Hand-over note, visit to a university biomechanics laboratory

They study passive back braces and can't keep loading volunteers. They want a torso simulator: a life-size artificial trunk that bends and twists under known loads, wearing a plate-and-rod back brace, which we also supply. It is one rig, built to order by our workshop; expect about one such order a year.

What they need:
- A steady pull of up to 58 N (5.95 kg) at shoulder height: forward, back, to either side, and on one shoulder to twist the trunk either way. Steps no coarser than 10 N.
- At full forward pull the braced trunk must bend at least 5°, or they can't read it.
- With the load off, students will push it by hand: 20° forward, 8° back, 15° sideways, 20° of twist. Nothing may break, and it must come upright by itself.
- An adult's build, waist between 80 and 105 cm, so that their other braces fit.
- Each test runs bare and braced. The brace goes on or off within two minutes, without tools.
- Forward and backward curvature logged at two heights, through a computer's USB port (5 V, 0.5 A at most).
- Twist is read from photographs taken from straight above, so there must be something fixed to read it against. The camera is theirs and has a 1/4-20 tripod thread.
- Floor space 1.6 x 2.0 m, loads included. Height 1.6 m, because of a lighting rail.
- No more than 70 kg in all; two people move it between rooms.

It stands in a dry, heated room and does a few tests a day, each held for about a minute.

Money: the grant leaves about €5,000 for materials, bought parts and workshop time. Processes and suppliers are up to us.

**Design reasoning**

**A pull that needs no calibration**

The brief asks for a steady, known force in six directions. A winch with a load cell for each direction would do it, but drives and a controller would take a large share of €5,000, and somebody would have to calibrate them. A weight on a cord over a pulley gives the same force every time. I choose weights: eight slotted steel discs, 123 mm across and 8 mm thick, at 0.715 kg each. That is 7 N a step, and with the hanger they make 5.95 kg, or 58 N.

The cords pull on a steel rod across the shoulders, 469 mm above the board on which the trunk stands. Four pulleys stand at the middles of the frame's sides for the bends. Four more sit on slanting stubs on the long top rails for twist, each taking a cord that crosses from the far end of the rod. All eight cords stay rigged. Each ends in a steel ring, and two hangers go into whichever rings a test needs.

The bending pulleys sit between pairs of posts, under the top rail, so each axle is held at both ends. The price is that these cords run 19° to 22° downhill, and about 54 of the 58 N pulls level. At the lowest free disc, 415 mm below the rod, the forward moment is about 24 N m. A side pull also drags its end of the rod down: 54 N x 0.415 m + 22 N x 0.316 m = 29 N m. One front twist cord gives 45 N x 0.316 m + 36 N x 0.054 m, about 16 N m at the same disc.

The rod sees its worst test load from a single cord. If 58 N stood square to it, 0.29 m from the nut at the breastbone, that is 16.8 N m. On the 9.85 mm core of M12 this makes 179 MPa. M10 would see 316 MPa, and plain studding yields at about 240. So it is M12.

The pulleys are 100 mm nylon gym sheaves with sealed ball bearings: cheap, and easy on a 1.4 mm nylon line.

**A frame that lets weights fall**

At 20° forward the rod travels about 0.35 rad x 350 mm = 122 mm, and a hanger drops as far. With the board 400 mm off the floor, a hanger's foot has 142 mm to fall on a bending cord and 187 mm on a twist cord.

The frame is welded from square steel tube. Slotted aluminium profile would avoid welding, but costs more per metre and needs brackets at every joint. The pull hardly loads the tube; the pulley spacers set its size. At the posts, each is a 16 mm printed sleeve that passes through a 17 mm hole in a post's inner wall and bears on the outer wall, so the axle nut can't crush the post. In 25 mm tube that hole leaves 4 mm at each side; in 20 mm tube it would run into the corners. The wall follows from the 70 kg. The frame takes nearly 20 m of tube: 27 kg with a 2 mm wall, about 40 kg with 3 mm, which would take the rig past the limit.

The board is 18 mm plywood, routed and painted, with a line engraved every 10° round the trunk's axis. The camera hangs from a boom over the same axis, on a mast that hooks over the rear rail and lifts off.

**A back that springs upright**

Hinged vertebrae would stick, and would need springs to stand up. I put a firm foam disc between each two of the 17 vertebrae and bond it on both faces, so every joint gives all ways and returns. The vertebrae are of 17 sizes and one set is wanted, so I print them in ABS; moulds would cost more than the rig.

Four pairs of ribs and a breastbone tie T1 to T10 into one chest. The seven discs below stay free, and that is where a waist bends. The T10 ribs hold the breastbone's tip against twist and side bend. Their ends are 12 x 10 mm where the others are 6 x 8 mm, which gives five times the section modulus in the rib's plane.

Soft polyurethane foam is then poured round the whole skeleton in a two-part mould. Foam blocks glued up round the bones would save the mould, but would leave stiff glue lines and gaps at the ribs. The foot of the casting is glued to the board all over. Under it, four M6 bolts on a 70 mm square hold the spine's anchor. If they alone took the cords' worst moment at the board, 32 N m sideways, each of the two in tension would see 32 / (2 x 0.07) = 229 N. The waist measures 922 mm round, inside the belts.

**A brace that comes off between tests**

A 3 mm polypropylene plate lies on the back, with two belts woven through its slots. Four PVC bars, 18 x 10 mm, stand between the belts, in printed sockets that are glued to the webbing and strapped down. The lower belt laps over itself; the upper is pulled back through a steel ring. Both close with hook tape on a long loop tape. A test takes up 25 mm beyond snug, and the upper belt has 36 mm with its hook tape fully engaged.

Belts this tight would pinch anything on the skin, so a channel 22 mm wide and 3 mm deep runs down the front of the foam. It holds two resistive flex strips, one inside the brace and one above it, under a stretch vest. Each strip is fixed only at its pins and slides in an elastic sleeve, because it can follow the skin's curve but not its stretch. The leads run in waves down the channel to a terminal at the trunk's foot, then round the brace and over the board's rear edge to a small circuit board underneath. That board holds the dividers and a microcontroller (neither is in the model yet), and takes about 30 mA from the USB port, of the 500 allowed. Clips keep a tug on the leads away from that board.

**Putting it together**

The frame is welded and painted first, then the board goes in and is screwed from below, and the pulleys follow. The trunk is built on the bench: anchor, vertebrae and discs in turn, breastbone, rod, ribs, foam, sensors, vest. It is bolted and glued down as one piece. The brace is sewn flat and wrapped on from behind. Cord eyes, wiring, cords and weights come last. Pulleys, cords, mast and circuit board can be changed at any time. The discs can't, since they are inside the foam, and a new trunk means cutting the glue at its foot.

**Against the brief**

- Pull of 58 N: met in each cord, at the slope given above, which leaves 54 N level in a bend. The laboratory has to say if it wants 58 N level; that takes a ninth weight. With eight weights, a twist pulled from both ends has about 30 N on each.
- Steps: met, 7 N.
- At least 5° when braced: to be tested. I estimate 9°, but that depends on how stiff foam and brace turn out. Samples of both foams must be measured before casting, also for creep over the minute that a test lasts.
- Hand pushes and return: to be tested. The T10 ribs are the pieces to watch. By the 9° estimate, 20° takes 58 x 20 / 9 = 129 N at the rod; ribs and anchor have still to be worked out for that. On one end of the rod, 58 x 240 / 179 = 78 N reaches yield, so it must become class 8.8 studding (640 MPa). The weights must come off first. Someone will forget, and a push away from the pulley lifts the stack by some 120 mm. If the bending cords ended level with the twist cords, a full stack would have only 90 mm to rise before it met the lower rail, which can knock discs off onto feet. So the four bending cords end 45 mm lower, which leaves 90 + 45 = 135 mm to rise and 187 - 45 = 142 mm to fall.
- Waist: met, 92 cm.
- Two minutes without tools: to be tested. The sensor leads lie over the brace and must be lifted aside. If that takes too long, they must go through the board at the terminal.
- Curvature at two heights over USB: provided for forward bends, accuracy to be tested. Backward bends are to be tested too, since many flex strips read reliably only one way. If these do, each sleeve needs a second strip, facing the other way. The strips don't read side bend or twist.
- Twist from photographs: lines and camera boom are there, the 1/4-20 screw has still to be added, reading accuracy to be tested. The camera's screw sits 511 mm above the rod, so the lens needs a view of at least 69° to see all of it. If the laboratory's sees less, the mast must grow.
- Floor space: met, 1.44 x 1.75 m with weights on the outermost cords. Height: met, 1.40 m.
- Mass: met by estimate, 62 kg; to be weighed.
- Moving between rooms: missed at any single door. Over the twist pulleys the rig is 1.34 m wide, so it takes a double door. Question for the laboratory, to be answered before release: is every door on the way that wide? If not, the frame must be made to come apart, which adds work and some weight. Where it parts, and how its joints stay stiff, has still to be worked out; the model's frame is welded in one piece.
- €5,000: not costed; mould, printing, bought parts and workshop hours must be priced before release. Weights in place of drives, gym pulleys, printed bones and a plywood board serve it.

design.py (build123d, millimetres) builds the pieces and their assembly, and ends with product, the parts list, where each made piece names the folder of its shop programs. Its other words: bodies: what moves as one, the first standing still; joins: how the copies of a body hold; joints: a tree, each at 0 in the pose drawn; flexible: thin and springy; springs: their two ends; cables: drawn only; order: each copy with the way it comes from, and how far; show: about six seconds of the product at work; along: threaded on before the wire is fixed; in_place: wound, tied or threaded where it sits; carries: the load of its use; yearly: how many are made in a year; spec: the ratings, loads, sizes and flows of such a product; turn: leaves its place by turning. Part 1 of 2:

FILE: design.py
"""Torso simulator: a foam trunk on a printed spine, bent by cords and masses, wearing a plate-and-rod back brace."""

import functools
import math
from bisect import bisect
from itertools import accumulate

from build123d import *


# ---------------------------------------------------------------- frame and board
TUBE, MAST_TUBE, TUBE_WALL, TUBE_R = 25, 20, 2, 3
FRAME_X, FRAME_Y = 1100, 1560
BOARD_TOP = 400  # the legs give the masses room to fall
BOARD_T, BOARD_PLAY = 18, 5  # the board keeps clear of the weld beads at legs and posts
RAIL_TOP = BOARD_TOP + 460
RAIL_X, RAIL_Y, RAIL_Z = (FRAME_X - TUBE) / 2, (FRAME_Y - TUBE) / 2, RAIL_TOP - TUBE / 2
LOWER_TOP = BOARD_TOP - BOARD_T
FOOT_HEAD, FOOT_DEEP = 4, 13  # a plug closes each leg
LEG_L = RAIL_TOP - TUBE - FOOT_HEAD
POST_L, POST_GAP = RAIL_TOP - TUBE - LOWER_TOP, 100
POST_AT = (POST_GAP + TUBE) / 2
LONG_L, SHORT_L = FRAME_Y - 2 * TUBE, FRAME_X - 2 * TUBE
BEARER_Y = 200
RAIL_SCREWS, BEARER_SCREWS = (-660, -300, 300, 660), (-180, 180)  # from the tube's middle
BOARD_SCREW_L, BOARD_SCREW_HOLE, BOARD_PILOT, BOARD_PILOT_DEEP = 38, 4.5, 2.8, 14
NOTCH_R = 5
DIAL_X, DIAL_STEP, DIAL_FROM, DIAL_SQUARE = -30, 10, 110, 1000  # the protractor from which twist is read
DIAL_WIDE, DIAL_DEEP = 1.5, 0.5

# ---------------------------------------------------------------- pulleys
PULLEY_D, PULLEY_W, PULLEY_RIM, PULLEY_WEB, PULLEY_HUB, PULLEY_RIBS = 100, 22, 72, 8, 44, 8
GROOVE_ROOT, GROOVE_W = 86, 13
RACE_D, RACE_W, AXLE_D, AXLE_HOLE = 15, 24, 10, 10.5
AXLE_Z, AXLE_L = BOARD_TOP + 240, 190
POST_HOLE_Z = AXLE_Z - LOWER_TOP
SPACER_D, SPACER_HOLE, SPACER_SHORT, SPACER_PACKING = 16, 17, 18, 8
SPACER_LONG = (POST_GAP - RACE_W) / 2 + TUBE - TUBE_WALL  # printed to the gap as welded; it reaches through a post to the outer wall
STUB_Y, STUB_L, STUB_ANGLE, STUB_PLATE_T, STUB_BOLT_L = 228, 68, 45, 10, 60  # a tapped plate closes each stub
WASHER_10_T, WASHER_6_T, NUT_12_T, NYLON_RING = 2, 1.6, 10.8, (15, 3)

# ---------------------------------------------------------------- camera mast
MAST_X = RAIL_X - (TUBE + MAST_TUBE) / 2
MAST_FOOT, CROSS_BAR_L = BOARD_TOP + 330, 170
MAST_L = 670
HOOK_DROP, HOOK_PLAY, SET_SCREW_D, SET_SCREW_L = 25, 2, 6, 20  # set screws in the claws take up the play on the rail
HOOK_L = 2 * MAST_TUBE + TUBE + HOOK_PLAY
BOOM_L, CAMERA_HOLE = 560, 6.6  # a level 1/4-20 screw holds the laboratory's camera looking down on the trunk

# ---------------------------------------------------------------- skeleton; from here on z counts from the board's top
SPINE_FOOT = (20, 24)  # x, z of the underside of L5
SPINE = {  # diameter, height, lean backward, thickness of the disc above; an adult's sizes
    "L5": (48, 26, -21, 11), "L4": (47, 26, -9, 11), "L3": (45, 26, 1, 9), "L2": (44, 25, 10, 9), "L1": (42, 24, 18, 8),
    "T12": (41, 24, 23, 8), "T11": (39, 23, 22, 8), "T10": (37, 23, 17, 7), "T9": (36, 22, 11, 6), "T8": (35, 21, 5, 6),
    "T7": (34, 20, -1, 6), "T6": (33, 20, -8, 6), "T5": (32, 19, -15, 5), "T4": (31, 18, -17, 5), "T3": (30, 18, -18, 5),
    "T2": (29, 17, -19, 5), "T1": (28, 16, -19, 0),
}
LEVELS = list(SPINE)
DISCS = {f"{upper}{lower}": (lower, upper) for lower, upper in zip(LEVELS, LEVELS[1:])}
PROCESS_LUMBAR, PROCESS_CHEST, SPINOUS_DROOP = 5, 4, 18  # the bars' sections and slope
PEGS, PEG_H, PEG_SLOT = {-8: 5, 8: 3.5}, 1.6, 2  # x: diameter; two unequal pegs on each end plate centre a disc and put its thick side right
RIBS = {"T1": (55, -60, 488), "T3": (110, -74, 428), "T5": (135, -83, 382), "T10": (140, -90, 334)}  # half width; x, z at the breastbone
RIB_BELLY, RIB_STRAIGHT, SOCKET_PLAY = 14, 24, 0.3  # a rib is widest at the flank
# Width, thickness and socket depth of a rib's ends. The lowest pair holds the breastbone's tip against twist and side bend, and is stouter
RIB_ENDS = {level: (12, 10, 12) if level == "T10" else (6, 8, 8) for level in RIBS}
BREASTBONE_W, BREASTBONE_T, ROD_LUG, BREASTBONE_TIP = 30, 16, 22, 24  # a boss at its tip takes the lowest ribs
ROD_D, ROD_L, ROD_Z, ROD_HOLE, EYE_Y = 12, 700, 469, 12.4, 316
EYE_WIRE, EYE_R, EYE_KNEE, EYE_WRAP, EYE_GAP = 3, 7.8, 6, 29, 8  # degrees round the rod, and between the wire's ends
EYE_FRONT, EYE_REAR = 30, 4
ANCHOR_X, ANCHOR_SIDE, ANCHOR_T, ANCHOR_PITCH, ANCHOR_RIM = 24, 90, 16, 70, 5
ANCHOR_HOLE, ANCHOR_BOLT_L, ANCHOR_WASHER_D = 6.6, 30, 18
INSERT_D, INSERT_L, INSERT_HOLE_DEEP = 8, 12.7, 14  # M6 heat-set insert, 8.7 over its knurls, for a hole of 8; blind, so that no foam gets in

# ---------------------------------------------------------------- flesh and vest
TRUNK_ROWS = [  # z; x of front, widest line and back; half width; fullness in front and behind
    (250, -121, 14, 128, 177, 2.25, 3), (300, -119, 17, 143, 191, 2.3, 3), (350, -110, 20, 143, 206, 2.3, 2.8),
    (400, -101, 20, 128, 208, 2.25, 2.5), (440, -93, 15, 106, 197, 2.1, 2.3), (470, -89, 8, 83, 186, 2, 2.1),
    (495, -89, -6, 64, 130, 2, 2), (520, -93, -22, 48, 76, 2, 2), (545, -98, -30, 39, 64, 2, 2), (610, -102, -33, 36, 64, 2, 2),
]
TRUNK_FROM, TRUNK_STEP, TRUNK_POINTS, FRONT_POINTS = -10, 20, 20, 32
NECK_X, NECK_TOP, NECK_SLOPE, NECK_EDGE = -30, 578, 14, 10
RIM_W, RIM_T = 10, 3
COLLAR_TOP, COLLAR_SLOPE = 538, 23
VEST_T, VEST_HEM, HEM_W, HEM_PROUD, SEAM_W = 1, 7, 7, 0.8, 4
ARMHOLE = [(2, 478), (-28, 454), (-45, 396), (-43, 333), (-24, 303), (10, 289), (62, 287), (96, 335), (84, 410), (48, 453)]  # x, z
SIDE_SEAMS = [[(-49, 362), (-57, 315), (-31, 266), (-14, 221), (-14, 204)], [(-31, 154), (-40, 126), (-72, 88)], [(6, 150), (-20, 118), (-43, 86)]]
SHOULDER_SEAM = [(26, 556), (41, 523), (49, 502), (57, 478), (51, 455)]
CHANNEL_W, CHANNEL_DEEP, CHANNEL_TOP = 22, 3, 330  # down the front, so that the belts don't pinch sensors and leads
SENSOR_W, SENSOR_T = 6.4, 0.5
SENSORS = {"Lower": (28, 114), "Upper": (210, 74)}  # foot, length: one inside the brace, one between brace and ribcage
# A strip is fast at its foot only and slides in an elastic sleeve, so it takes the skin's curve but not its stretch.
SLEEVE_W, SLEEVE_WALL, SLEEVE_PLAY, SLEEVE_FILL = 9, 0.5, 0.2, 0.65  # the front shortens by less than a third

# ---------------------------------------------------------------- brace; z counts from the middle of the lower belt
BRACE_X, BRACE_Z, BRACE_LEAN = -23, 49, 4
WAIST_R, WAIST_FRONT, WAIST_TURN, WAIST_FLAT = 96, 80, 40, 45  # the outline to which the belts draw the trunk
WAIST_DEEP = 2 * WAIST_R + WAIST_FLAT * math.sin(math.radians(WAIST_TURN))
WAIST_BACK = WAIST_FRONT + 2 * WAIST_FLAT * math.cos(math.radians(WAIST_TURN))
BELTS = {"Lower": (0, 50), "Upper": (129, 38)}  # height, width
BELT_T, BELT_BITE, BELT_KNEE = 1.5, 0.3, 2.25
# Both belts close on the near side's flat, a hook tape on a long loop tape. As drawn they are just snug; a test takes up 25 mm more,
# which sinks them 4 mm into the foam at about 50 N. The loop tapes leave room for 36 mm with the whole hook tape engaged.
TAPE_T, HOOK_TAPE_L, LOOP_TO = 1.5, 40, 83  # the loop tapes end so many degrees round from the front
LAP_FROM, LAP_RAMP = 33, 25  # degrees: where the lower belt's flap starts to climb onto its other end, and how steeply
TIP_L, TIP_T = 12, 1  # a strip binds the end of that flap
BUCKLE_WIRE, BUCKLE_PITCH, BUCKLE_PLAY, FOLD_BACK = 3, 11, 2, 30  # the upper belt is pulled back through a rectangular ring
STRUT_ANGLES = (15, 102)  # round from the front, on each side
STRUT_W, STRUT_T, STRUT_R, STRUT_OUT, STRUT_FOOT, STRUT_L = 18, 10, 1.5, 9, -13, 149
CAP_W, CAP_DEEP, CAP_LID, CAP_LIP, CAP_ROOF = 24, 17, 6, 1.6, 4
MOUNT_W, MOUNT_DEEP, MOUNT_BASE, MOUNT_LIP, MOUNT_FLOOR = 32, 19, 20, 5, 4
STRUT_SCREW_Z, SMALL_SCREW_L, STRUT_PILOT, SMALL_HOLE, HEAD_D, HEAD_DEEP = 8, 19, 2.3, 3.2, 6.2, 2.6
KEEPER_W, KEEPER_T, KEEPER_FOOT, KEEPER_ROOM = 12, 1, 12, 12.4
PLATE_W, PLATE_T, PLATE_MARGIN, PLATE_R, SLOT_Y, SLOT_W = 120, 3, 8, 10, 36, 8
WING_SPAN, WING_FROM, WING_TO = 240, 28, 85
TAIL_W, TAIL_L, TAIL_ANGLE, TAIL_Z, TAIL_LIFT = 15, 60, 172, 17, 20

# ---------------------------------------------------------------- loads
CORD_D, HANGER_TOP = 1.4, 345  # clear nylon leader line that bears 900 N, and half of it at a loop
BENDING_DROP = 45  # the bending cords end lower, so that a forgotten stack stays clear of the lower rail
RING_BORE, RING_WIRE = 25, 3  # a steel ring ends each cord, and keeps an idle one in its groove
# All eight cords stay rigged, and the two hangers go into the rings of whichever a test needs. Between tests the masses are off;
LOADED = ("flexion", "right bend")
HANGER_D, HANGER_THREAD, HANGER_SHANK, HANGER_KNEE, HANGER_HOOK, HANGER_TIP = 6, 16, 120, 10, 14, 12
PAN_D, PAN_T = 60, 8
MASS_D, MASS_T, MASS_SLOT, MASSES = 123, 8, 8, 8  # 715 g each: 5.95 kg with their hanger
LONG_BRIDLE, SHORT_BRIDLE = 320, 130  # from the eyes to the knot

# ---------------------------------------------------------------- sensor wiring
LEAD_D, TWIST_PITCH, SENSOR_PINS, LEAD_LANE = 1.2, 48, 2.54, 7.7  # the upper sensor's leads pass beside the lower sleeve
WAVE_SIDE, WAVE_L = 2, 16  # in the channel the leads lie in waves, which give an eighth of their length
LEADS_FROM = [(-164, 0, 4), (-168, -16, 4), (-152, -36, 7), (-138, -62, 14), (-124, -95, 22), (-107, -127, 31), (-82, -153, 44), (-52, -178, 60)]
LEADS_LOOSE = {
    "Lower": [(-16, -200, 72), (19, -205, 74), (107, -186, 54), (219, -141, 28), (296, -119, 10), (407, -100, 2), (462, -89, 2), (495, -92, 2), (521, -126, 2)],
    "Upper": [(-16, -203, 68), (14, -212, 65), (89, -209, 44), (184, -172, 18), (262, -170, 4), (350, -177, 2), (405, -166, 2), (428, -129, 2), (480, -122, 2), (521, -138, 2)],
}
LEADS_OVER = [(548, -144, 3), (556, -145, -12), (555, -143, -42), (538, -138, -50), (512, -120, -40)]  # over the rear edge and under the rail
TERMINAL_X, TERMINAL_PITCH, TERMINAL_DEEP, TERMINAL_H, TERMINAL_ENTRY = -154, 5.08, 12, 11, 4
PCB_X, PCB_Y, PCB_L, PCB_W, PCB_T, PCB_EDGE, PCB_SPACER = 420, -110, 70, 50, 1.6, 4, 6  # under the board
PCB_PILOT, PCB_TERMINAL_X, PCB_ENTRY = 2, 28, 2.6
USB_D, USB_GRIP, USB_SHELL, USB_AT = 3.2, (28, 16, 8), (12, 12, 4.5), (470, 150)  # its plug lies on the floor
CLIP_X = {"sensors": 485, "USB": 340}  # clips under the board take a pull on the leads
CLIP_W, CLIP_T, CLIP_BORE, CLIP_REACH, CLIP_SCREW_L = 10, 1, 3.2, 8, 13

MID_BOTTOM = (Align.CENTER, Align.CENTER, Align.MIN)
MID_TOP = (Align.CENTER, Align.CENTER, Align.MAX)
SIDES = (-1, 1)


def sin(degrees):
    return math.sin(math.radians(degrees))


def cos(degrees):
    return math.cos(math.radians(degrees))


def square_pattern(x, y, wide, long):
    return [(x + i * wide / 2, y + j * long / 2) for i in SIDES for j in SIDES]


BOARD_SCREWS = [(i * RAIL_X, y) for i in SIDES for y in RAIL_SCREWS] + [(x, j * BEARER_Y) for j in SIDES for x in BEARER_SCREWS]
ANCHOR_BOLTS = square_pattern(ANCHOR_X, 0, ANCHOR_PITCH, ANCHOR_PITCH)
PCB_HOLES = square_pattern(0, 0, PCB_L - 2 * PCB_EDGE, PCB_W - 2 * PCB_EDGE)
PCB_SCREWS = [(PCB_X + x, PCB_Y + y) for x, y in PCB_HOLES]
CLIP_SCREWS = [(x, PCB_Y + CLIP_REACH) for x in CLIP_X.values()]


# ================================================================ runs of straights and bends, for webbing and wire
def walk(steps, start=(0, 0), heading=0, aside=0):
    """Lines (two points) and arcs (three) of a run of (straight, turn to the left, radius), aside to the left of its middle."""
    x, y = start
    edges = []
    for straight, turn, radius in steps:
        left = (-sin(heading), cos(heading))
        ahead = (x + straight * cos(heading), y + straight * sin(heading))
        if straight:
            edges.append([(px + aside * left[0], py + aside * left[1]) for px, py in ((x, y), ahead)])
        x, y = ahead
        if turn:
            r = math.copysign(radius, turn)
            cx, cy = x + r * left[0], y + r * left[1]
            edges.append([(cx + (r - aside) * sin(heading + f * turn), cy - (r - aside) * cos(heading + f * turn)) for f in (0, 0.5, 1)])
            heading += turn
            x, y = cx + r * sin(heading), cy - r * cos(heading)
    return edges


def draw(edges):
    """The lines and arcs of a run as edges, to be added to a BuildLine."""
    return [Edge.make_line(*e) if len(e) == 2 else Edge.make_three_point_arc(*e) for e in edges]


def webbing(run, thickness, width):
    """A strip on edge along a run (steps, start, heading), its width about z = 0."""
    left, right = walk(*run, thickness / 2), walk(*run, -thickness / 2)
    with BuildPart() as strip:
        with BuildSketch():
            with BuildLine():
                add(draw(left + right))
                Line(left[0][0], right[0][0])
                Line(left[-1][-1], right[-1][-1])
            make_face()
        extrude(amount=width / 2, both=True)
    return strip.part


def bent_wire(run, diameter):
    steps, start, heading = run
    with BuildPart() as wire:
        with BuildLine() as path:
            add(draw(walk(*run)))
        with BuildSketch(Plane(origin=(*start, 0), z_dir=(cos(heading), sin(heading), 0))):
            Circle(diameter / 2)
        sweep(path=path.wire())
    return wire.part


# ================================================================ frame
TUBES = {  # size, length on the middle line, mitres at start and end, cross holes (diameter, place)
    "Long top rail": (TUBE, 2 * RAIL_Y, (-45, 45), []),
    "Short top rail": (TUBE, 2 * RAIL_X, (-45, 45), []),
    "Leg": (TUBE, LEG_L, (0, 0), []),
    "Long lower rail": (TUBE, LONG_L, (0, 0), [(BOARD_SCREW_HOLE, LONG_L / 2 + s) for s in RAIL_SCREWS]),
    "Short lower rail": (TUBE, SHORT_L, (0, 0), []),
    "Bearer": (TUBE, SHORT_L, (0, 0), [(BOARD_SCREW_HOLE, SHORT_L / 2 + s) for s in BEARER_SCREWS]),
    "Post": (TUBE, POST_L, (0, 0), [(AXLE_HOLE, POST_HOLE_Z)]),
    "Stub": (TUBE, STUB_L, (STUB_ANGLE, 0), []),
    "Mast": (MAST_TUBE, MAST_L, (0, 0), []),
    "Mast cross bar": (MAST_TUBE, CROSS_BAR_L, (0, 0), []),
    "Mast hook arm": (MAST_TUBE, HOOK_L, (0, 0), []),
    "Camera boom": (MAST_TUBE, BOOM_L, (0, 0), [(CAMERA_HOLE, MAST_X - MAST_TUBE / 2 - DIAL_X)]),
}


def make_tube(name):
    """Square tube along z; the mitres lean toward x, the holes run along x."""
    size, length, (start, end), holes = TUBES[name]
    with BuildPart() as tube:
        with BuildSketch(Plane.XY.offset(-size)):
            RectangleRounded(size, size, TUBE_R)
            RectangleRounded(size - 2 * TUBE_WALL, size - 2 * TUBE_WALL, TUBE_R - TUBE_WALL, mode=Mode.SUBTRACT)
        extrude(amount=length + 2 * size)
        split(bisect_by=Plane(origin=(0, 0, 0), z_dir=(-sin(start), 0, cos(start))), keep=Keep.TOP)
        split(bisect_by=Plane(origin=(0, 0, length), z_dir=(-sin(end), 0, cos(end))), keep=Keep.BOTTOM)
        for diameter, z in holes:
            with Locations((0, 0, z)):
                Cylinder(diameter / 2, 2 * size, rotation=(0, 90, 0), mode=Mode.SUBTRACT)
        if name == "Post":
            with Locations((size / 2, 0, POST_HOLE_Z)):
                Cylinder(SPACER_HOLE / 2, size, rotation=(0, 90, 0), mode=Mode.SUBTRACT)
    return tube.part


def make_stub_plate():
    with BuildPart() as plate:
        with BuildSketch():
            RectangleRounded(TUBE, TUBE, TUBE_R)
            Circle(AXLE_D / 2, mode=Mode.SUBTRACT)  # tapped M10
        extrude(amount=STUB_PLATE_T)
    return plate.part


def make_mast_hook_claw():
    with BuildPart() as claw:
        Box(MAST_TUBE, MAST_TUBE, HOOK_DROP, align=MID_BOTTOM)
        with Locations((0, 0, HOOK_DROP / 2)):
            Cylinder(SET_SCREW_D / 2, MAST_TUBE, rotation=(0, 90, 0), mode=Mode.SUBTRACT)  # tapped M6
    return claw.part


def make_leg_plug():
    bore = TUBE - 2 * TUBE_WALL
    with BuildPart() as plug:
        with BuildSketch():
            RectangleRounded(TUBE, TUBE, TUBE_R)
        extrude(amount=FOOT_HEAD)
        fillet(plug.faces().sort_by(Axis.Z)[0].edges(), 1.5)
        with BuildSketch(Plane.XY.offset(FOOT_HEAD)):
            RectangleRounded(bore, bore, TUBE_R - TUBE_WALL)
            Rectangle(bore - 5, bore - 5, mode=Mode.SUBTRACT)
        extrude(amount=FOOT_DEEP)
    return plug.part


def dial_lines():
    """Start and end of each line of the protractor."""
    lines = []
    for angle in range(0, 360, DIAL_STEP):
        reach = DIAL_SQUARE / 2 / max(abs(cos(angle)), abs(sin(angle)))
        lines.append([(DIAL_X + r * cos(angle), r * sin(angle)) for r in (DIAL_FROM, reach)])
    return lines


NOTCH_W, NOTCH_DEEP, BOARD_L = TUBE + 2 * BOARD_PLAY, TUBE + BOARD_PLAY, LONG_L - 2 * BOARD_PLAY


def make_base_board():
    """Its top is z = 0."""
    with BuildPart() as board:
        with BuildSketch():
            Rectangle(FRAME_X, BOARD_L)
            with GridLocations(FRAME_X, 2 * POST_AT, 2, 2):
                RectangleRounded(2 * NOTCH_DEEP, NOTCH_W, NOTCH_R, mode=Mode.SUBTRACT)
            with Locations(*ANCHOR_BOLTS):
                Circle(ANCHOR_HOLE / 2, mode=Mode.SUBTRACT)
        extrude(amount=-BOARD_T)
        with BuildSketch():
            for a, b in dial_lines():
                SlotCenterPoint(((a[0] + b[0]) / 2, (a[1] + b[1]) / 2), b, DIAL_WIDE)
        extrude(amount=-DIAL_DEEP, mode=Mode.SUBTRACT)
        for places, pilot in ((BOARD_SCREWS, BOARD_PILOT), (PCB_SCREWS + CLIP_SCREWS, PCB_PILOT)):
            with Locations(*[(x, y, -BOARD_T) for x, y in places]):
                Cylinder(pilot / 2, BOARD_PILOT_DEEP, align=MID_BOTTOM, mode=Mode.SUBTRACT)
    return board.part


# ================================================================ pulleys and loads
def make_pulley_wheel():
    """Nylon gym sheave with the outer ring and seals of its bearing."""
    with BuildPart() as wheel:
        with BuildSketch(Plane.XZ) as half:
            with Locations((RACE_D / 2 + 0.05, 0)):
                Rectangle((PULLEY_D - RACE_D) / 2 - 0.05, PULLEY_W, align=(Align.MIN, Align.CENTER))
            fillet(half.vertices().group_by(Axis.X)[-1], 2)
            with Locations((GROOVE_ROOT / 2, 0)):
                SlotOverall(2 * GROOVE_W, GROOVE_W, align=(Align.MIN, Align.CENTER), mode=Mode.SUBTRACT)
        revolve(axis=Axis.Z)
        for side in SIDES:
            with BuildSketch(Plane.XY.offset(side * PULLEY_W / 2)):
                Circle(PULLEY_RIM / 2)
                Circle(PULLEY_HUB / 2, mode=Mode.SUBTRACT)
                with PolarLocations(PULLEY_RIM / 4, PULLEY_RIBS):
                    Rectangle(PULLEY_RIM / 2 + 2, 2.5, mode=Mode.SUBTRACT)
            extrude(amount=-side * (PULLEY_W - PULLEY_WEB) / 2, mode=Mode.SUBTRACT)
            with Locations((0, 0, side * PULLEY_W / 2)):
                Cylinder(15, 4, mode=Mode.SUBTRACT)  # down to the seal of the 6200 bearing
    return wheel.part


def sleeve(outside, bore, length, align=MID_BOTTOM):
    with BuildPart() as part:
        Cylinder(outside / 2, length, align=align)
        Cylinder(bore / 2, length, align=align, mode=Mode.SUBTRACT)
    return part.part


def make_pulley_race():
    return sleeve(RACE_D, AXLE_D + 0.1, RACE_W, Align.CENTER)


SPACERS = {"Long spacer": SPACER_LONG, "Short spacer": SPACER_SHORT, "Packing spacer": SPACER_PACKING}


def make_spacer(name):
    with BuildPart() as spacer:
        add(sleeve(SPACER_D, AXLE_HOLE, SPACERS[name]))
        chamfer(spacer.edges().filter_by(GeomType.CIRCLE).filter_by(lambda e: e.radius > AXLE_HOLE / 2 + 1), 0.5)
    return spacer.part


HANGER_SLANT = round(HANGER_HOOK - HANGER_KNEE * (1 - cos(45)) / sin(45), 1)  # brings the hook over the shank
HANGER_RUN = ([(HANGER_SHANK, -45, HANGER_KNEE), (HANGER_SLANT, 180, HANGER_HOOK), (HANGER_TIP, 0, 0)], (0, 0), 90)
HANGER_H = HANGER_SHANK + (HANGER_KNEE + HANGER_SLANT + HANGER_HOOK) * sin(45) + HANGER_HOOK


def make_hanger_rod():
    """Lies along y, threaded M6 at y = 0."""
    return bent_wire(HANGER_RUN, HANGER_D)


def make_hanger_pan():
    return sleeve(PAN_D, HANGER_D, PAN_T)  # tapped M6


def make_slotted_mass():
    with BuildPart() as mass:
        with BuildSketch():
            Circle(MASS_D / 2)
            with Locations((-MASS_SLOT / 2, 0)):
                SlotOverall(MASS_D, MASS_SLOT, align=(Align.MIN, Align.CENTER), mode=Mode.SUBTRACT)
        extrude(amount=MASS_T)
    return mass.part


def make_cord_ring():
    with BuildPart() as ring:
        Torus((RING_BORE + RING_WIRE) / 2, RING_WIRE / 2)
    return ring.part


EYE_TIP_R = round((EYE_R + EYE_KNEE) * cos(EYE_WRAP) - EYE_KNEE, 2)
EYE_RUN = ([(0, EYE_WRAP - EYE_GAP / 2, EYE_R), (0, -EYE_WRAP, EYE_KNEE), (EYE_FRONT, 180, EYE_TIP_R), (EYE_FRONT, -EYE_WRAP, EYE_KNEE), (0, 2 * EYE_WRAP, EYE_R),
            (0, -EYE_WRAP, EYE_KNEE), (EYE_REAR, 180, EYE_TIP_R), (EYE_REAR, -EYE_WRAP, EYE_KNEE), (0, EYE_WRAP - EYE_GAP / 2, EYE_R)],
           (EYE_R * sin(EYE_GAP / 2), -EYE_R * cos(EYE_GAP / 2)), EYE_GAP / 2)
EYE_TIPS = [side * ((EYE_R + EYE_KNEE) * sin(EYE_WRAP) + straight + EYE_TIP_R + EYE_WIRE / 2) for side, straight in ((1, EYE_FRONT), (-1, EYE_REAR))]


def make_cord_eye():
    """A link that sits round the shoulder rod, with a long eye forward along x and a short one behind; its ends meet between the nuts."""
    return bent_wire(EYE_RUN, EYE_WIRE)


# ================================================================ skeleton
def stack_spine():
    """Where the middle of each vertebra and each disc lies on the S-curve."""
    x, z = SPINE_FOOT
    places = {}
    for level, upper in zip(LEVELS, [*LEVELS[1:], None]):
        _, height, lean, gap = SPINE[level]
        parts = [(level, height, lean)] + ([(upper + level, gap, (lean + SPINE[upper][2]) / 2)] if upper else [])
        for name, length, angle in parts:
            places[name] = Location((x + length / 2 * sin(angle), 0, z + length / 2 * cos(angle)), (0, angle, 0))
            x, z = x + length * sin(angle), z + length * cos(angle)
    return places


SPINE_AT = stack_spine()


def rib_line(level):
    """Length from spine to breastbone, and the place of the right rib: its x runs forward, its y outward."""
    root, tip = SPINE_AT[level].position, Vector(RIBS[level][1], 0, RIBS[level][2])
    way = (tip - root).normalized()
    return (tip - root).length, Plane(origin=root, x_dir=way, z_dir=way.cross(Vector(0, 1, 0))).location


def rib_sockets(level, place, width):
    """The two sockets for a pair of ribs in a bone of that width."""
    wide, thick, deep = RIB_ENDS[level]
    with BuildPart(mode=Mode.PRIVATE) as sockets:
        with Locations(*[place * Pos(0, side * width / 2, 0) for side in SIDES]):
            Box(wide + SOCKET_PLAY, 2 * deep, thick + SOCKET_PLAY)
    return sockets.part


def pegs(place, height):
    """The pair of pegs that stands on a face, or the holes for it."""
    with BuildPart(mode=Mode.PRIVATE) as pair:
        for x, diameter in PEGS.items():
            with Locations(place * Pos(x, 0, 0)):
                Cylinder(diameter / 2, height, align=MID_BOTTOM)
    return pair.part


def make_vertebra(level, sockets=True):
    """A round body, two pedicles, the transverse bar with two articular posts, and the spinous process toward +x."""
    diameter, height, _, _ = SPINE[level]
    bar = PROCESS_LUMBAR if diameter > 38 else PROCESS_CHEST
    arch = round(0.7 * diameter)
    with BuildPart() as bone:
        Cylinder(diameter / 2, height)
        with Locations((arch + bar / 2, 0, 0)), GridLocations(0, round(0.72 * diameter), 1, 2):
            Box(arch - 0.15 * diameter, bar, round(0.42 * height), align=(Align.MAX, Align.CENTER, Align.CENTER))
        with Locations((arch, 0, 0)):
            Box(bar, round(1.9 * diameter), bar)
            with GridLocations(0, round(0.72 * diameter) - bar, 1, 2):
                Box(bar, bar, height - 4)
        with Locations(Location((arch, 0, 0), (0, SPINOUS_DROOP, 0))):
            Box(round(0.65 * diameter), bar, bar - 0.4, align=(Align.MIN, Align.CENTER, Align.CENTER))
        if sockets:
            add(pegs(Rot(180, 0, 0) * Pos(0, 0, height / 2), PEG_H))
        if sockets and level != LEVELS[-1]:
            add(pegs(Pos(0, 0, height / 2), PEG_H))
        if sockets and level in RIBS:
            add(rib_sockets(level, SPINE_AT[level].inverse() * rib_line(level)[1], diameter), mode=Mode.SUBTRACT)
    return bone.part


def disc_sizes(name):
    """Diameter, thickness in the middle, and the slope of each face."""
    lower, upper = DISCS[name]
    return SPINE[upper][0] - 1, SPINE[lower][3], (SPINE[upper][2] - SPINE[lower][2]) / 2


def make_disc(name, sockets=True):
    diameter, thickness, slope = disc_sizes(name)
    with BuildPart() as disc:
        Cylinder(diameter / 2, 3 * thickness)
        for side in SIDES:
            split(bisect_by=Plane(origin=(0, 0, side * thickness / 2), z_dir=(sin(slope), 0, side * cos(slope))), keep=Keep.BOTTOM)
        if sockets:
            add(pegs(Pos(0, 0, -thickness), 2 * thickness), mode=Mode.SUBTRACT)
    return disc.part


def make_rib(level):
    """Flat, so that one piece serves left and right."""
    length, bulge = rib_line(level)[0], RIBS[level][0] - RIB_STRAIGHT
    wide, thick, deep = RIB_ENDS[level]
    with BuildPart() as rib:
        with BuildSketch():
            with Locations((length / 2, RIB_STRAIGHT)):
                Ellipse((length + wide) / 2, bulge + wide / 2)
                Ellipse((length - wide) / 2, bulge + wide / 2 - RIB_BELLY, mode=Mode.SUBTRACT)
                Rectangle(2 * length, 2 * bulge, align=(Align.CENTER, Align.MAX), mode=Mode.SUBTRACT)
            for x, bone in ((0, SPINE[level][0]), (length, BREASTBONE_W)):
                with Locations((x, RIB_STRAIGHT)):
                    Rectangle(wide, RIB_STRAIGHT - bone / 2 + deep, align=(Align.CENTER, Align.MAX))
        extrude(amount=thick / 2, both=True)
    return rib.part


def rib_places(level):
    right = rib_line(level)[1]
    return [right * Rot(180, 0, 0), right]


def make_breastbone(sockets=True):
    tips = [(x, z) for _, x, z in RIBS.values()]
    with BuildPart() as bone:
        with BuildSketch(Plane.XZ):
            for a, b in zip(tips, tips[1:]):
                SlotCenterPoint(((a[0] + b[0]) / 2, (a[1] + b[1]) / 2), b, BREASTBONE_T)
            with Locations(tips[-1]):
                Circle(BREASTBONE_TIP / 2)
            with Locations((0, ROD_Z)):
                Circle(ROD_LUG / 2)
            Polygon((0, ROD_Z + ROD_LUG / 2), (tips[0][0], ROD_Z + ROD_LUG / 2), tips[1], (0, ROD_Z - ROD_LUG / 2), align=None)
            if sockets:
                with Locations((0, ROD_Z)):
                    Circle(ROD_HOLE / 2, mode=Mode.SUBTRACT)
        extrude(amount=BREASTBONE_W / 2, both=True)
        for level in RIBS if sockets else ():
            length, place = rib_line(level)
            add(rib_sockets(level, place * Pos(length, 0, 0), BREASTBONE_W), mode=Mode.SUBTRACT)
    return bone.part


def make_spine_anchor(sockets=True):
    diameter, height, _, _ = SPINE["L5"]
    seat = SPINE_AT["L5"] * Pos(0, 0, -height / 2)
    with BuildPart() as anchor:
        with Locations(seat * Pos(0, 0, ANCHOR_RIM)):
            Cylinder(diameter / 2 + ANCHOR_RIM, 2 * SPINE_FOOT[1], align=MID_TOP)
        split(bisect_by=Plane.XY, keep=Keep.TOP)
        with BuildSketch():
            with Locations((ANCHOR_X, 0)):
                RectangleRounded(ANCHOR_SIDE, ANCHOR_SIDE, (ANCHOR_SIDE - ANCHOR_PITCH) / 2)
        extrude(amount=ANCHOR_T)
        if sockets:
            with Locations(seat):
                Cylinder((diameter + SOCKET_PLAY) / 2, height, align=MID_BOTTOM, mode=Mode.SUBTRACT)
            with BuildSketch(Plane(seat)):  # the socket centres L5; its pegs lie in slots, and only keep it from turning
                for x, peg in PEGS.items():
                    with Locations((x, 0)):
                        SlotOverall(peg + PEG_SLOT, peg + SOCKET_PLAY)
            extrude(amount=-PEG_H - 2 * SOCKET_PLAY, mode=Mode.SUBTRACT)
            with Locations(*ANCHOR_BOLTS):
                Cylinder(INSERT_D / 2, INSERT_HOLE_DEEP, align=MID_BOTTOM, mode=Mode.SUBTRACT)
    return anchor.part


ALONG_Y = Rot(-90, 0, 0)  # turns a piece's z to y
ROD_AT = Pos(0, ROD_L / 2, ROD_Z) * ALONG_Y
ROD_NUTS = [Pos(0, y, ROD_Z) * ALONG_Y for y in (-BREASTBONE_W / 2 - NUT_12_T, BREASTBONE_W / 2)]


# ================================================================ flesh and vest
BRACE = Location((BRACE_X, 0, BRACE_Z), (0, BRACE_LEAN, 0))


def waist_point(angle, side=-1, out=0):
    """The point of the belts' inner outline that faces so many degrees round from the front."""
    x, y = WAIST_R - WAIST_DEEP / 2, WAIST_FRONT / 2
    if angle > WAIST_TURN:
        x, y = WAIST_DEEP / 2 - WAIST_R, WAIST_BACK / 2
    return x - (WAIST_R + out) * cos(angle), side * (y + (WAIST_R + out) * sin(angle))


def evenly(line):
    """Points at even steps along half an outline."""
    run = [0, *accumulate(math.dist(a, b) for a, b in zip(line, line[1:]))]
    spots = [(bisect(run, s := run[-1] * (k + 0.5) / TRUNK_POINTS) - 1, s) for k in range(TRUNK_POINTS)]
    return [c for i, s in spots for c in (a + (b - a) * (s - run[i]) / (run[i + 1] - run[i]) for a, b in zip(line[i], line[i + 1]))]


def waist_row(z):
    shift = BRACE_X + (z - BRACE_Z) * math.tan(math.radians(BRACE_LEAN))
    half = WAIST_DEEP / 2 + BELT_BITE - VEST_T
    line = [(-half, 0), *(waist_point(a / 2, 1, BELT_BITE - VEST_T) for a in range(361)), (half, 0)]
    return z, evenly([(shift + x / cos(BRACE_LEAN), y) for x, y in line])


def chest_row(z, front, widest, back, half, full_front, full_back):
    line = [(widest + (front - widest) * cos(a) ** (2 / full_front), half * sin(a) ** (2 / full_front)) for a in range(90)]
    line += [(widest + (back - widest) * sin(a) ** (2 / full_back), half * cos(a) ** (2 / full_back)) for a in range(91)]
    return z, evenly(line)


SECTIONS = [*(waist_row(z) for z in (TRUNK_FROM, 190, 205)), *(chest_row(*row) for row in TRUNK_ROWS)]


def half_outline(z):
    """Half of the trunk's outline at any height, on curves through the rows that never overshoot them."""
    heights = [h for h, _ in SECTIONS]
    rates = [[(v - u) / (zb - za) for u, v in zip(a, b)] for (za, a), (zb, b) in zip(SECTIONS, SECTIONS[1:])]
    slopes = [rates[0], *([2 * p * q / (p + q) if p * q > 0 else 0 for p, q in zip(a, b)] for a, b in zip(rates, rates[1:])), rates[-1]]
    k = min(max(bisect(heights, z) - 1, 0), len(heights) - 2)
    h = heights[k + 1] - heights[k]
    t = (z - heights[k]) / h
    flat = [(1 + 2 * t) * (1 - t) ** 2 * a + t * (1 - t) ** 2 * h * p + t * t * (3 - 2 * t) * b + t * t * (t - 1) * h * q
            for a, b, p, q in zip(SECTIONS[k][1], SECTIONS[k + 1][1], slopes[k], slopes[k + 1])]
    return [Vector(x, y, z) for x, y in zip(flat[::2], flat[1::2])]


def outline(z, grow=0):
    """The whole outline, grown square to the skin."""
    below, here, above = ([*half[::-1], *(Vector(p.X, -p.Y, p.Z) for p in half)] for half in map(half_outline, (z - 1, z, z + 1)))
    points = []
    for k, point in enumerate(here):
        out = (here[(k + 1) % len(here)] - here[k - 1]).cross(Vector(0, 0, 1)).normalized()
        points.append(point + out * grow * math.hypot(1, (above[k] - below[k]).dot(out) / 2))
    return points


def front_at(z):
    first, second = half_outline(z)[:2]
    return first.X - (second.X - first.X) / 8


@functools.cache
def trunk(grow=0):
    """The mannequin's shape, from below the board to above the neck."""
    heights = range(TRUNK_FROM, TRUNK_ROWS[-1][0] + 1, TRUNK_STEP)
    knots = list(range(2 * TRUNK_POINTS + 1))
    return Solid.make_loft([Wire([Edge.make_spline(outline(z, grow), periodic=True, parameters=knots)]) for z in heights])


def sloping(x, z, slope):
    return Plane(Location((x, 0, z), (0, -slope, 0)))


CHEST_LEVELS = LEVELS[LEVELS.index("T10"):]
CHEST_DISCS = [name for name, (lower, _) in DISCS.items() if lower in CHEST_LEVELS]
FREE_DISCS = [name for name in DISCS if name not in CHEST_DISCS]


def between(solid, lower, upper):
    return solid.split(lower, Keep.TOP).split(upper, Keep.BOTTOM)


@functools.cache
def flesh_shape():
    """The hollow of the mould."""
    with BuildPart(mode=Mode.PRIVATE) as shape:
        add(between(trunk(), Plane.XY, sloping(NECK_X, NECK_TOP, NECK_SLOPE)))
        fillet(shape.faces().sort_by(Axis.Z)[-1].edges(), NECK_EDGE)
        add(between(trunk(RIM_W), Plane.XY, Plane.XY.offset(RIM_T)))
        add(down_the_front(TRUNK_FROM, CHANNEL_TOP, -2 * RIM_W, CHANNEL_DEEP, CHANNEL_W), mode=Mode.SUBTRACT)
    return shape.part


@functools.cache
def skeleton():
    """All that the flesh is cast round."""
    with BuildPart(mode=Mode.PRIVATE) as bones:
        add(make_spine_anchor(sockets=False))
        add([SPINE_AT[n] * make_vertebra(n, sockets=False) for n in LEVELS] + [SPINE_AT[n] * make_disc(n, sockets=False) for n in DISCS])
        add([place * make_rib(level) for level in RIBS for place in rib_places(level)])
        add([make_breastbone(sockets=False), ROD_AT * make_studding(ROD_D, ROD_L), *(place * make_nut(ROD_D) for place in ROD_NUTS)])
    return bones.part


def down_the_front(bottom, top, near, far, width):
    """A strip that follows the front centre line, from one depth under the skin to another."""
    heights = [bottom + (top - bottom) * k / FRONT_POINTS for k in range(FRONT_POINTS + 1)]
    with BuildPart(mode=Mode.PRIVATE) as strip:
        with BuildSketch(Plane.XZ):
            with BuildLine():
                outer, inner = (Spline(*[(front_at(z) + deep, z) for z in heights]) for deep in (near, far))
                Line(outer @ 0, inner @ 0)
                Line(outer @ 1, inner @ 1)
            make_face()
        extrude(amount=width / 2, both=True)
    return strip.part


def make_trunk_flesh():
    """One casting of soft foam, from the board to the neck."""
    with BuildPart() as flesh:
        add(flesh_shape())
        add(skeleton(), mode=Mode.SUBTRACT)
    return flesh.part


def across(points, closed):
    """A curve in x and z, as the edge of a face to be drawn through the trunk along y."""
    return Edge.make_spline([Vector(x, 0, z) for x, z in points], periodic=closed)


def through_trunk(face):
    return Solid.extrude(Pos(0, -ROD_L / 2, 0) * face, Vector(0, ROD_L, 0))


def beside(curve, distance, count=40):
    """Points that keep a distance from a curve."""
    spots = [k / count for k in range(count + (not curve.is_closed))]
    return [(p.X, p.Z) for p in (curve @ t + (curve % t).cross(Vector(0, 1, 0)) * distance for t in spots)]


def make_vest():
    """Sleeveless stretch vest with a stand-up collar, bound openings and flatlock seams."""
    armhole = across(ARMHOLE, True)
    hem, collar = Plane.XY.offset(VEST_HEM), sloping(NECK_X, COLLAR_TOP, COLLAR_SLOPE)
    raised = trunk(VEST_T + HEM_PROUD)
    strips = [through_trunk(Face(Wire([across(beside(armhole, -HEM_W), True)])))]
    for seam in (*SIDE_SEAMS, SHOULDER_SEAM):
        left, right = (across(beside(across(seam, False), side * SEAM_W / 2, 12), False) for side in SIDES)
        strips.append(through_trunk(Face(Wire([left, right, Edge.make_line(left @ 0, right @ 0), Edge.make_line(left @ 1, right @ 1)]))))
    with BuildPart() as vest:
        add(between(trunk(VEST_T), hem.offset(1), collar.offset(-1)))
        add([between(raised, hem, hem.offset(HEM_W)), between(raised, collar.offset(-HEM_W), collar)])
        add(raised & strips[0].fuse(*strips[1:]))
        add(trunk(), mode=Mode.SUBTRACT)
        add(through_trunk(Face(Wire([armhole]))), mode=Mode.SUBTRACT)
    return vest.part


SLEEVE_FLOOR, SLEEVE_BORE = CHANNEL_DEEP - SLEEVE_WALL, SENSOR_T + SLEEVE_PLAY


def sleeve_length(which):
    return round(SENSORS[which][1] / SLEEVE_FILL)


def make_sensor_sleeve(which):
    """A flat knitted tube on the floor of the channel."""
    foot, top = SENSORS[which][0], SENSORS[which][0] + sleeve_length(which)
    with BuildPart() as tube:
        add(down_the_front(foot, top, SLEEVE_FLOOR - SLEEVE_BORE - SLEEVE_WALL, CHANNEL_DEEP, SLEEVE_W))
        add(down_the_front(foot - 1, top + 1, SLEEVE_FLOOR - SLEEVE_BORE, SLEEVE_FLOOR, SLEEVE_W - 2 * SLEEVE_WALL), mode=Mode.SUBTRACT)
    return tube.part


def make_flex_sensor(which):
    """A resistive film strip."""
    foot, length = SENSORS[which]
    with BuildPart() as sensor:
        add(down_the_front(foot, foot + length, SLEEVE_FLOOR - SENSOR_T, SLEEVE_FLOOR, SENSOR_W))
    return sensor.part


# ================================================================ brace
BELT_R, LAP_RISE = WAIST_R + BELT_T / 2, BELT_T + 2 * TAPE_T  # on the webbing's middle line
BUCKLE_R = BELT_R + BELT_KNEE
BUCKLE_SPAN = 2 * math.degrees(math.asin(BUCKLE_PITCH / 2 / BUCKLE_R))


def keeper_lean(name):
    """Degrees round the belt from a block to the middle of its keeper's foot."""
    return round(math.degrees(math.asin(((KEEPERS[name][0] + KEEPER_FOOT) / 2 + 2 * KEEPER_T) / (WAIST_R + BELT_T + KEEPER_T / 2))))


def round_the_waist(last_turn):
    """From the front of the near flat round the back, through the back plate, and so many degrees past the front."""
    slant = (BELT_T + PLATE_T - 2 * BELT_KNEE * (1 - cos(45))) / sin(45)
    weave = 2 * BELT_KNEE * sin(45) + slant * cos(45)
    margin = WAIST_BACK / 2 - SLOT_Y - weave / 2
    return [(WAIST_FLAT, 180 - WAIST_TURN, BELT_R), (margin, -45, BELT_KNEE), (slant, 45, BELT_KNEE), (2 * SLOT_Y - weave, 45, BELT_KNEE),
            (slant, -45, BELT_KNEE), (margin, 180 - WAIST_TURN, BELT_R), (WAIST_FLAT, WAIST_TURN, BELT_R), (WAIST_FRONT, last_turn, BELT_R)]


def lower_belt_run():
    """Its flap climbs onto its other end and the two tapes."""
    short = WAIST_TURN - LAP_FROM
    ramp = (LAP_RISE + BELT_R * (1 - cos(short)) - BELT_KNEE * (1 + cos(short) - 2 * cos(LAP_RAMP))) / sin(LAP_RAMP)
    taken = ramp * cos(LAP_RAMP) + BELT_KNEE * (2 * sin(LAP_RAMP) - sin(short)) - BELT_R * sin(short)
    steps = [*round_the_waist(LAP_FROM), (0, short - LAP_RAMP, BELT_KNEE), (ramp, LAP_RAMP, BELT_KNEE), (WAIST_FLAT - taken, 0, 0)]
    return steps, waist_point(WAIST_TURN, -1, BELT_T / 2), WAIST_TURN - 90


def upper_belt_run():
    """Its flap is folded back round one bar of the buckle; its other end goes round the other bar, and is bar-tacked down with a keeper's foot."""
    past = WAIST_TURN - BUCKLE_SPAN - STRUT_ANGLES[0] - keeper_lean("Cap keeper")
    drop = BUCKLE_R * cos(past) + BELT_KNEE * (2 * cos(FOLD_BACK - past) - 1) - (BELT_R + BELT_T + KEEPER_T)
    steps = [(WAIST_FLAT, -180, BELT_KNEE), *round_the_waist(WAIST_TURN - BUCKLE_SPAN), (0, -180 - FOLD_BACK, BELT_KNEE),
             (drop / sin(FOLD_BACK - past), FOLD_BACK - past, BELT_KNEE), (KEEPER_FOOT, 0, 0)]
    x, y = waist_point(WAIST_TURN, -1, BELT_T / 2 + LAP_RISE)
    return steps, (x + WAIST_FLAT * sin(WAIST_TURN), y - WAIST_FLAT * cos(WAIST_TURN)), WAIST_TURN + 90


def make_lower_belt():
    return webbing(lower_belt_run(), BELT_T, BELTS["Lower"][1])


def make_upper_belt():
    return webbing(upper_belt_run(), BELT_T, BELTS["Upper"][1])


def on_belt(angle, side):
    """A place on the belts' outside: x points outward, and y along the near flat."""
    return Location((*waist_point(angle, side, BELT_T), 0), (0, 0, 180 - side * angle))


def make_loop_tape(which):
    run = [(HOOK_TAPE_L, LOOP_TO - WAIST_TURN, WAIST_R + BELT_T + TAPE_T / 2)], (TAPE_T / 2, WAIST_FLAT - HOOK_TAPE_L), 90
    return webbing(run, TAPE_T, BELTS[which][1])


def make_hook_tape(which):
    with BuildPart() as tape:
        Box(TAPE_T, HOOK_TAPE_L, BELTS[which][1], align=(Align.MIN, Align.MAX, Align.CENTER))
    return tape.part


def make_belt_tip():
    with BuildPart() as tip:
        Box(BELTS["Lower"][1], TIP_L, TIP_T, align=(Align.CENTER, Align.MAX, Align.MIN))
    return tip.part


def make_buckle():
    """A welded rectangular ring; its long bars lie along z."""
    with BuildPart() as ring:
        with BuildSketch(Plane.YZ, mode=Mode.PRIVATE) as middle:
            RectangleRounded(BUCKLE_PITCH, BELTS["Upper"][1] + 2 * BUCKLE_PLAY + BUCKLE_WIRE, BUCKLE_WIRE)
        with BuildSketch():
            with Locations((0, BUCKLE_PITCH / 2)):
                Circle(BUCKLE_WIRE / 2)
        sweep(path=middle.sketch.wire())
    return ring.part


PLATE_FROM, PLATE_TO = BELTS["Lower"][0] - BELTS["Lower"][1] / 2 - PLATE_MARGIN, BELTS["Upper"][0] + BELTS["Upper"][1] / 2 + PLATE_MARGIN
PLATE_SLOTS = [(side * SLOT_Y, z, width + 2) for z, width in BELTS.values() for side in SIDES]


def make_back_plate():
    with BuildPart() as plate:
        with BuildSketch() as shape:
            half = [(PLATE_W / 2, PLATE_FROM), (PLATE_W / 2, WING_FROM), (WING_SPAN / 2, WING_FROM), (WING_SPAN / 2, WING_TO), (PLATE_W / 2, PLATE_TO)]
            Polygon(*half, *((-x, y) for x, y in half[::-1]), align=None)
            fillet(shape.vertices(), PLATE_R)
            for x, y, length in PLATE_SLOTS:
                with Locations((x, y)):
                    RectangleRounded(SLOT_W, length, 1, mode=Mode.SUBTRACT)
        extrude(amount=PLATE_T)
    return plate.part


def make_strut():
    with BuildPart() as strut:
        with BuildSketch():
            RectangleRounded(STRUT_T, STRUT_W, STRUT_R)
        extrude(amount=STRUT_L)
        with Locations((0, 0, STRUT_SCREW_Z)):
            Cylinder(STRUT_PILOT / 2, STRUT_W, rotation=(90, 0, 0), mode=Mode.SUBTRACT)
    return strut.part


def saddle(wide, deep, below, above):
    """A block whose back fits the belt, with a waist for its keeper between a collar below and one above."""
    with BuildPart(mode=Mode.PRIVATE) as block:
        z = 0
        for grow, height in ((KEEPER_T, below), (0, KEEPER_ROOM), (KEEPER_T, above)):
            with BuildSketch(Plane.XY.offset(z)) as section:
                with Locations((deep + grow, 0)):
                    Rectangle(2 * deep, wide + 2 * grow, align=(Align.MAX, Align.CENTER))
                fillet(section.vertices().group_by(Axis.X)[-1], KEEPER_T + grow)
                with Locations((-WAIST_R - BELT_T, 0)):
                    Circle(WAIST_R + BELT_T, mode=Mode.SUBTRACT)
            extrude(amount=height)
            z += height
    return block.part


CAP_H = CAP_LIP + KEEPER_ROOM + CAP_LID
CAP_Z, MOUNT_Z = STRUT_FOOT + STRUT_L + CAP_ROOF - CAP_H, STRUT_FOOT - MOUNT_FLOOR


def make_upper_cap():
    with BuildPart() as cap:
        add(saddle(CAP_W, CAP_DEEP, CAP_LIP, CAP_LID))
        with Locations((STRUT_OUT, 0, 0)):
            Box(STRUT_T + SOCKET_PLAY, STRUT_W + SOCKET_PLAY, CAP_H - CAP_ROOF, align=MID_BOTTOM, mode=Mode.SUBTRACT)
    return cap.part

def make_lower_mount():
    with BuildPart() as mount:
        add(saddle(MOUNT_W, MOUNT_DEEP, MOUNT_BASE, MOUNT_LIP))
        with Locations((STRUT_OUT, 0, MOUNT_FLOOR)):
            Box(STRUT_T + SOCKET_PLAY, STRUT_W + SOCKET_PLAY, STRUT_L, align=MID_BOTTOM, mode=Mode.SUBTRACT)
        with Locations(Pos(STRUT_OUT, MOUNT_W / 2 + KEEPER_T, MOUNT_FLOOR + STRUT_SCREW_Z) * ALONG_Y):
            CounterBoreHole(SMALL_HOLE / 2, HEAD_D / 2, HEAD_DEEP, depth=MOUNT_W / 2)
    return mount.part


KEEPERS = {"Cap keeper": (CAP_W, CAP_DEEP), "Mount keeper": (MOUNT_W, MOUNT_DEEP)}


def keeper_run(name):
    """Over the block, with a foot flat on the belt at each side."""
    wide, deep = KEEPERS[name]
    knee, radius, half = 1.5 * KEEPER_T, WAIST_R + BELT_T + KEEPER_T / 2, (wide + KEEPER_T) / 2
    lean = keeper_lean(name)
    root = (radius - half * sin(lean)) / cos(lean) - WAIST_R - BELT_T  # x where foot and side would meet
    cut = knee * math.tan(math.radians(90 - lean) / 2)
    side = deep + KEEPER_T / 2 - root - knee - cut
    steps = [(KEEPER_FOOT, lean - 90, knee), (side, 90, knee), (2 * (half - knee), 90, knee), (side, lean - 90, knee), (KEEPER_FOOT, 0, 0)]
    return steps, (root - (KEEPER_FOOT + cut) * sin(lean), -half - (KEEPER_FOOT + cut) * cos(lean)), 90 - lean


def make_keeper(name):
    return webbing(keeper_run(name), KEEPER_T, KEEPER_W)


TAIL_RUN = ([(KEEPER_FOOT, -TAIL_LIFT, 6), (TAIL_L, 0, 0)], (BELT_T / 2, -KEEPER_FOOT / 2), 90)


def make_belt_tail():
    return webbing(TAIL_RUN, BELT_T, TAIL_W)


# ================================================================ sensor wiring
POLES = [(k - 1.5) * TERMINAL_PITCH for k in range(4)]


def make_terminal():
    """Four-pole feed-through screw terminal; wires enter along x."""
    with BuildPart() as terminal:
        Box(TERMINAL_DEEP, 4 * TERMINAL_PITCH, TERMINAL_H, align=MID_BOTTOM)
        chamfer(terminal.edges().filter_by(Axis.Y).group_by(Axis.Z)[-1], 2)
        with Locations(*[(0, y, TERMINAL_ENTRY) for y in POLES]):
            Cylinder(1.4, TERMINAL_DEEP, rotation=(0, 90, 0), mode=Mode.SUBTRACT)
        with Locations(*[(0, y, TERMINAL_H) for y in POLES]):
            Hole(1.8, 2)
    return terminal.part


def make_sensor_board():
    with BuildPart() as pcb:
        with BuildSketch():
            Rectangle(PCB_L, PCB_W)
            with Locations(*PCB_HOLES):
                Circle(SMALL_HOLE / 2, mode=Mode.SUBTRACT)
        extrude(amount=PCB_T)
    return pcb.part


def make_cable_clip():
    """P-clip: its screw at the origin, its loop along x."""
    with BuildPart() as clip:
        with BuildSketch(Plane.YZ):
            with Locations((-CLIP_W / 2, 0)):
                Rectangle(CLIP_W / 2 + CLIP_REACH, 2 * CLIP_T, align=Align.MIN)
            with Locations((CLIP_REACH, CLIP_T + CLIP_BORE / 2)):
                Circle(CLIP_T + CLIP_BORE / 2)
                Circle(CLIP_BORE / 2, mode=Mode.SUBTRACT)
        extrude(amount=CLIP_W / 2, both=True)
        Hole(SMALL_HOLE / 2)
    return clip.part


def make_usb_plug():
    """USB-A; the lead leaves the grip at the origin."""
    with BuildPart() as plug:
        Box(*USB_GRIP, align=(Align.MIN, Align.CENTER, Align.CENTER))
        fillet(plug.edges().filter_by(Axis.X), 2.5)
        with Locations((USB_GRIP[0], 0, 0)):
            Box(*USB_SHELL, align=(Align.MIN, Align.CENTER, Align.CENTER))
    return plug.part


# ================================================================ standard parts
HEXAGONS = {6: (10, 5.2, 4), 10: (16, 8.4, 6.4), 12: (18, NUT_12_T, 7.5)}  # across flats, nut's height, bolt head's height


def hexagon(flats, height):
    with BuildPart(mode=Mode.PRIVATE) as part:
        with BuildSketch():
            RegularPolygon(flats / 2, 6, major_radius=False)
        extrude(amount=height)
    return part.part


def make_nut(d):
    with BuildPart(mode=Mode.PRIVATE) as nut:
        add(hexagon(*HEXAGONS[d][:2]))
        Hole(d / 2)
    return nut.part


def make_lock_nut(d):
    with BuildPart() as nut:
        add(make_nut(d))
        with Locations((0, 0, HEXAGONS[d][1])):
            add(sleeve(NYLON_RING[0], d, NYLON_RING[1]))
    return nut.part


def make_bolt(d, length):
    with BuildPart() as bolt:
        add(hexagon(HEXAGONS[d][0], HEXAGONS[d][2]))
        Cylinder(d / 2, length, align=MID_TOP)
    return bolt.part


def make_studding(d, length):
    with BuildPart(mode=Mode.PRIVATE) as rod:
        Cylinder(d / 2, length, align=MID_TOP)
    return rod.part


def make_pan_screw(d, length):
    with BuildPart() as screw:
        Cylinder(0.95 * d, 0.83 * d, align=MID_BOTTOM)
        fillet(screw.edges().sort_by(Axis.Z)[-1], 0.35 * d)
        Cylinder(d / 2, length, align=MID_TOP)
        with Locations((0, 0, 0.83 * d)), PolarLocations(0, 2, angular_range=180):
            Box(d, 0.2 * d, 0.8 * d, mode=Mode.SUBTRACT)
    return screw.part


# ================================================================ places
def lying(origin, along, x_dir):
    return Plane(origin=origin, x_dir=x_dir, z_dir=along).location


UP, DOWN = Vector(0, 0, 1), Vector(0, 0, -1)
TRUNK = Pos(0, 0, BOARD_TOP)
WORN = TRUNK * BRACE
LOWER_Z = LOWER_TOP - TUBE / 2
FLIPPED = Rot(180, 0, 0)
CORNERS = [(i, j) for i in SIDES for j in SIDES]

# The four bending stations: z along the axle, x outward.
STATIONS = {
    "flexion": lying((-RAIL_X, 0, AXLE_Z), (0, 1, 0), (-1, 0, 0)),
    "extension": lying((RAIL_X, 0, AXLE_Z), (0, 1, 0), (1, 0, 0)),
    "left bend": lying((0, -RAIL_Y, AXLE_Z), (1, 0, 0), (0, -1, 0)),
    "right bend": lying((0, RAIL_Y, AXLE_Z), (-1, 0, 0), (0, 1, 0)),
}
# The four twist stubs, from their root on the rail: z along the stub, x outward.
STUBS = {
    f"{'front' if i < 0 else 'rear'} {'left' if j < 0 else 'right'} twist":
        lying((i * FRAME_X / 2, j * STUB_Y, RAIL_Z), (i * cos(STUB_ANGLE), -j * sin(STUB_ANGLE), 0), (i * sin(STUB_ANGLE), j * cos(STUB_ANGLE), 0))
    for i, j in CORNERS
}
STUB_END = STUB_L + STUB_PLATE_T
PULLEYS = {**STATIONS, **{name: at * Pos(0, 0, STUB_END + SPACER_SHORT + RACE_W / 2) for name, at in STUBS.items()}}
CORD_R = (GROOVE_ROOT + CORD_D) / 2


def spot(place, x=0, y=0, z=0):
    return (place * Pos(x, y, z)).position


def way(place, x=0, y=0, z=0):
    return spot(place, x, y, z) - place.position


CORD_ENDS = {name: Vector(spot(at, CORD_R).X, spot(at, CORD_R).Y, HANGER_TOP - BENDING_DROP * (name in STATIONS)) for name, at in PULLEYS.items()}
HANGERS = {name: Pos(CORD_ENDS[name] + DOWN * HANGER_H) for name in LOADED}
RINGS = {name: lying(end + UP * (RING_BORE - HANGER_D) / 2, (1, 0, 0), UP) for name, end in CORD_ENDS.items()}
CLIPS = {name: Pos(x, y, LOWER_TOP) * FLIPPED for name, (x, y) in zip(CLIP_X, CLIP_SCREWS)}
AXLE_ENDS = [(at * flip, POST_GAP / 2 + TUBE + SPACER_PACKING * (name == "right bend" and k == 0))
             for name, at in STATIONS.items() for k, flip in enumerate((Location(), FLIPPED))]
STRUTS = [WORN * on_belt(angle, side) for side in SIDES for angle in STRUT_ANGLES]
LAP = WORN * on_belt(WAIST_TURN, -1)
BUCKLE_AT = WORN * on_belt(WAIST_TURN - BUCKLE_SPAN / 2, -1) * Pos(BUCKLE_R * cos(BUCKLE_SPAN / 2) - WAIST_R - BELT_T, 0, BELTS["Upper"][0])
PCB_AT = Pos(PCB_X, PCB_Y, LOWER_TOP - PCB_SPACER) * FLIPPED
USB_PLUG_AT = Pos(*USB_AT, USB_GRIP[2] / 2)
EYES = [TRUNK * lying((0, side * EYE_Y, ROD_Z), (0, 1, 0), (-1, 0, 0)) for side in SIDES]

if __name__ == "__main__":
    tube = {name: make_tube(name) for name in TUBES}
    spacer = {name: make_spacer(name) for name in SPACERS}
    keeper = {name: make_keeper(name) for name in KEEPERS}
    rib = {level: make_rib(level) for level in RIBS}
    vertebra = {level: TRUNK * SPINE_AT[level] * make_vertebra(level) for level in LEVELS}
    disc = {name: TRUNK * SPINE_AT[name] * make_disc(name) for name in DISCS}
    stub_plate, leg_plug, wheel, race = make_stub_plate(), make_leg_plug(), make_pulley_wheel(), make_pulley_race()
    hanger_rod, hanger_pan, slotted_mass, cord_eye = make_hanger_rod(), make_hanger_pan(), make_slotted_mass(), make_cord_eye()
    strut, upper_cap, lower_mount = make_strut(), make_upper_cap(), make_lower_mount()
    nut_6, nut_10, nut_12, axle = make_nut(6), make_lock_nut(10), make_nut(12), make_studding(AXLE_D, AXLE_L)
    washer_6, washer_10 = sleeve(ANCHOR_WASHER_D, 6.4, WASHER_6_T), sleeve(20, 10.5, WASHER_10_T)
    stub_bolt, anchor_bolt = make_bolt(AXLE_D, STUB_BOLT_L), make_bolt(6, ANCHOR_BOLT_L)
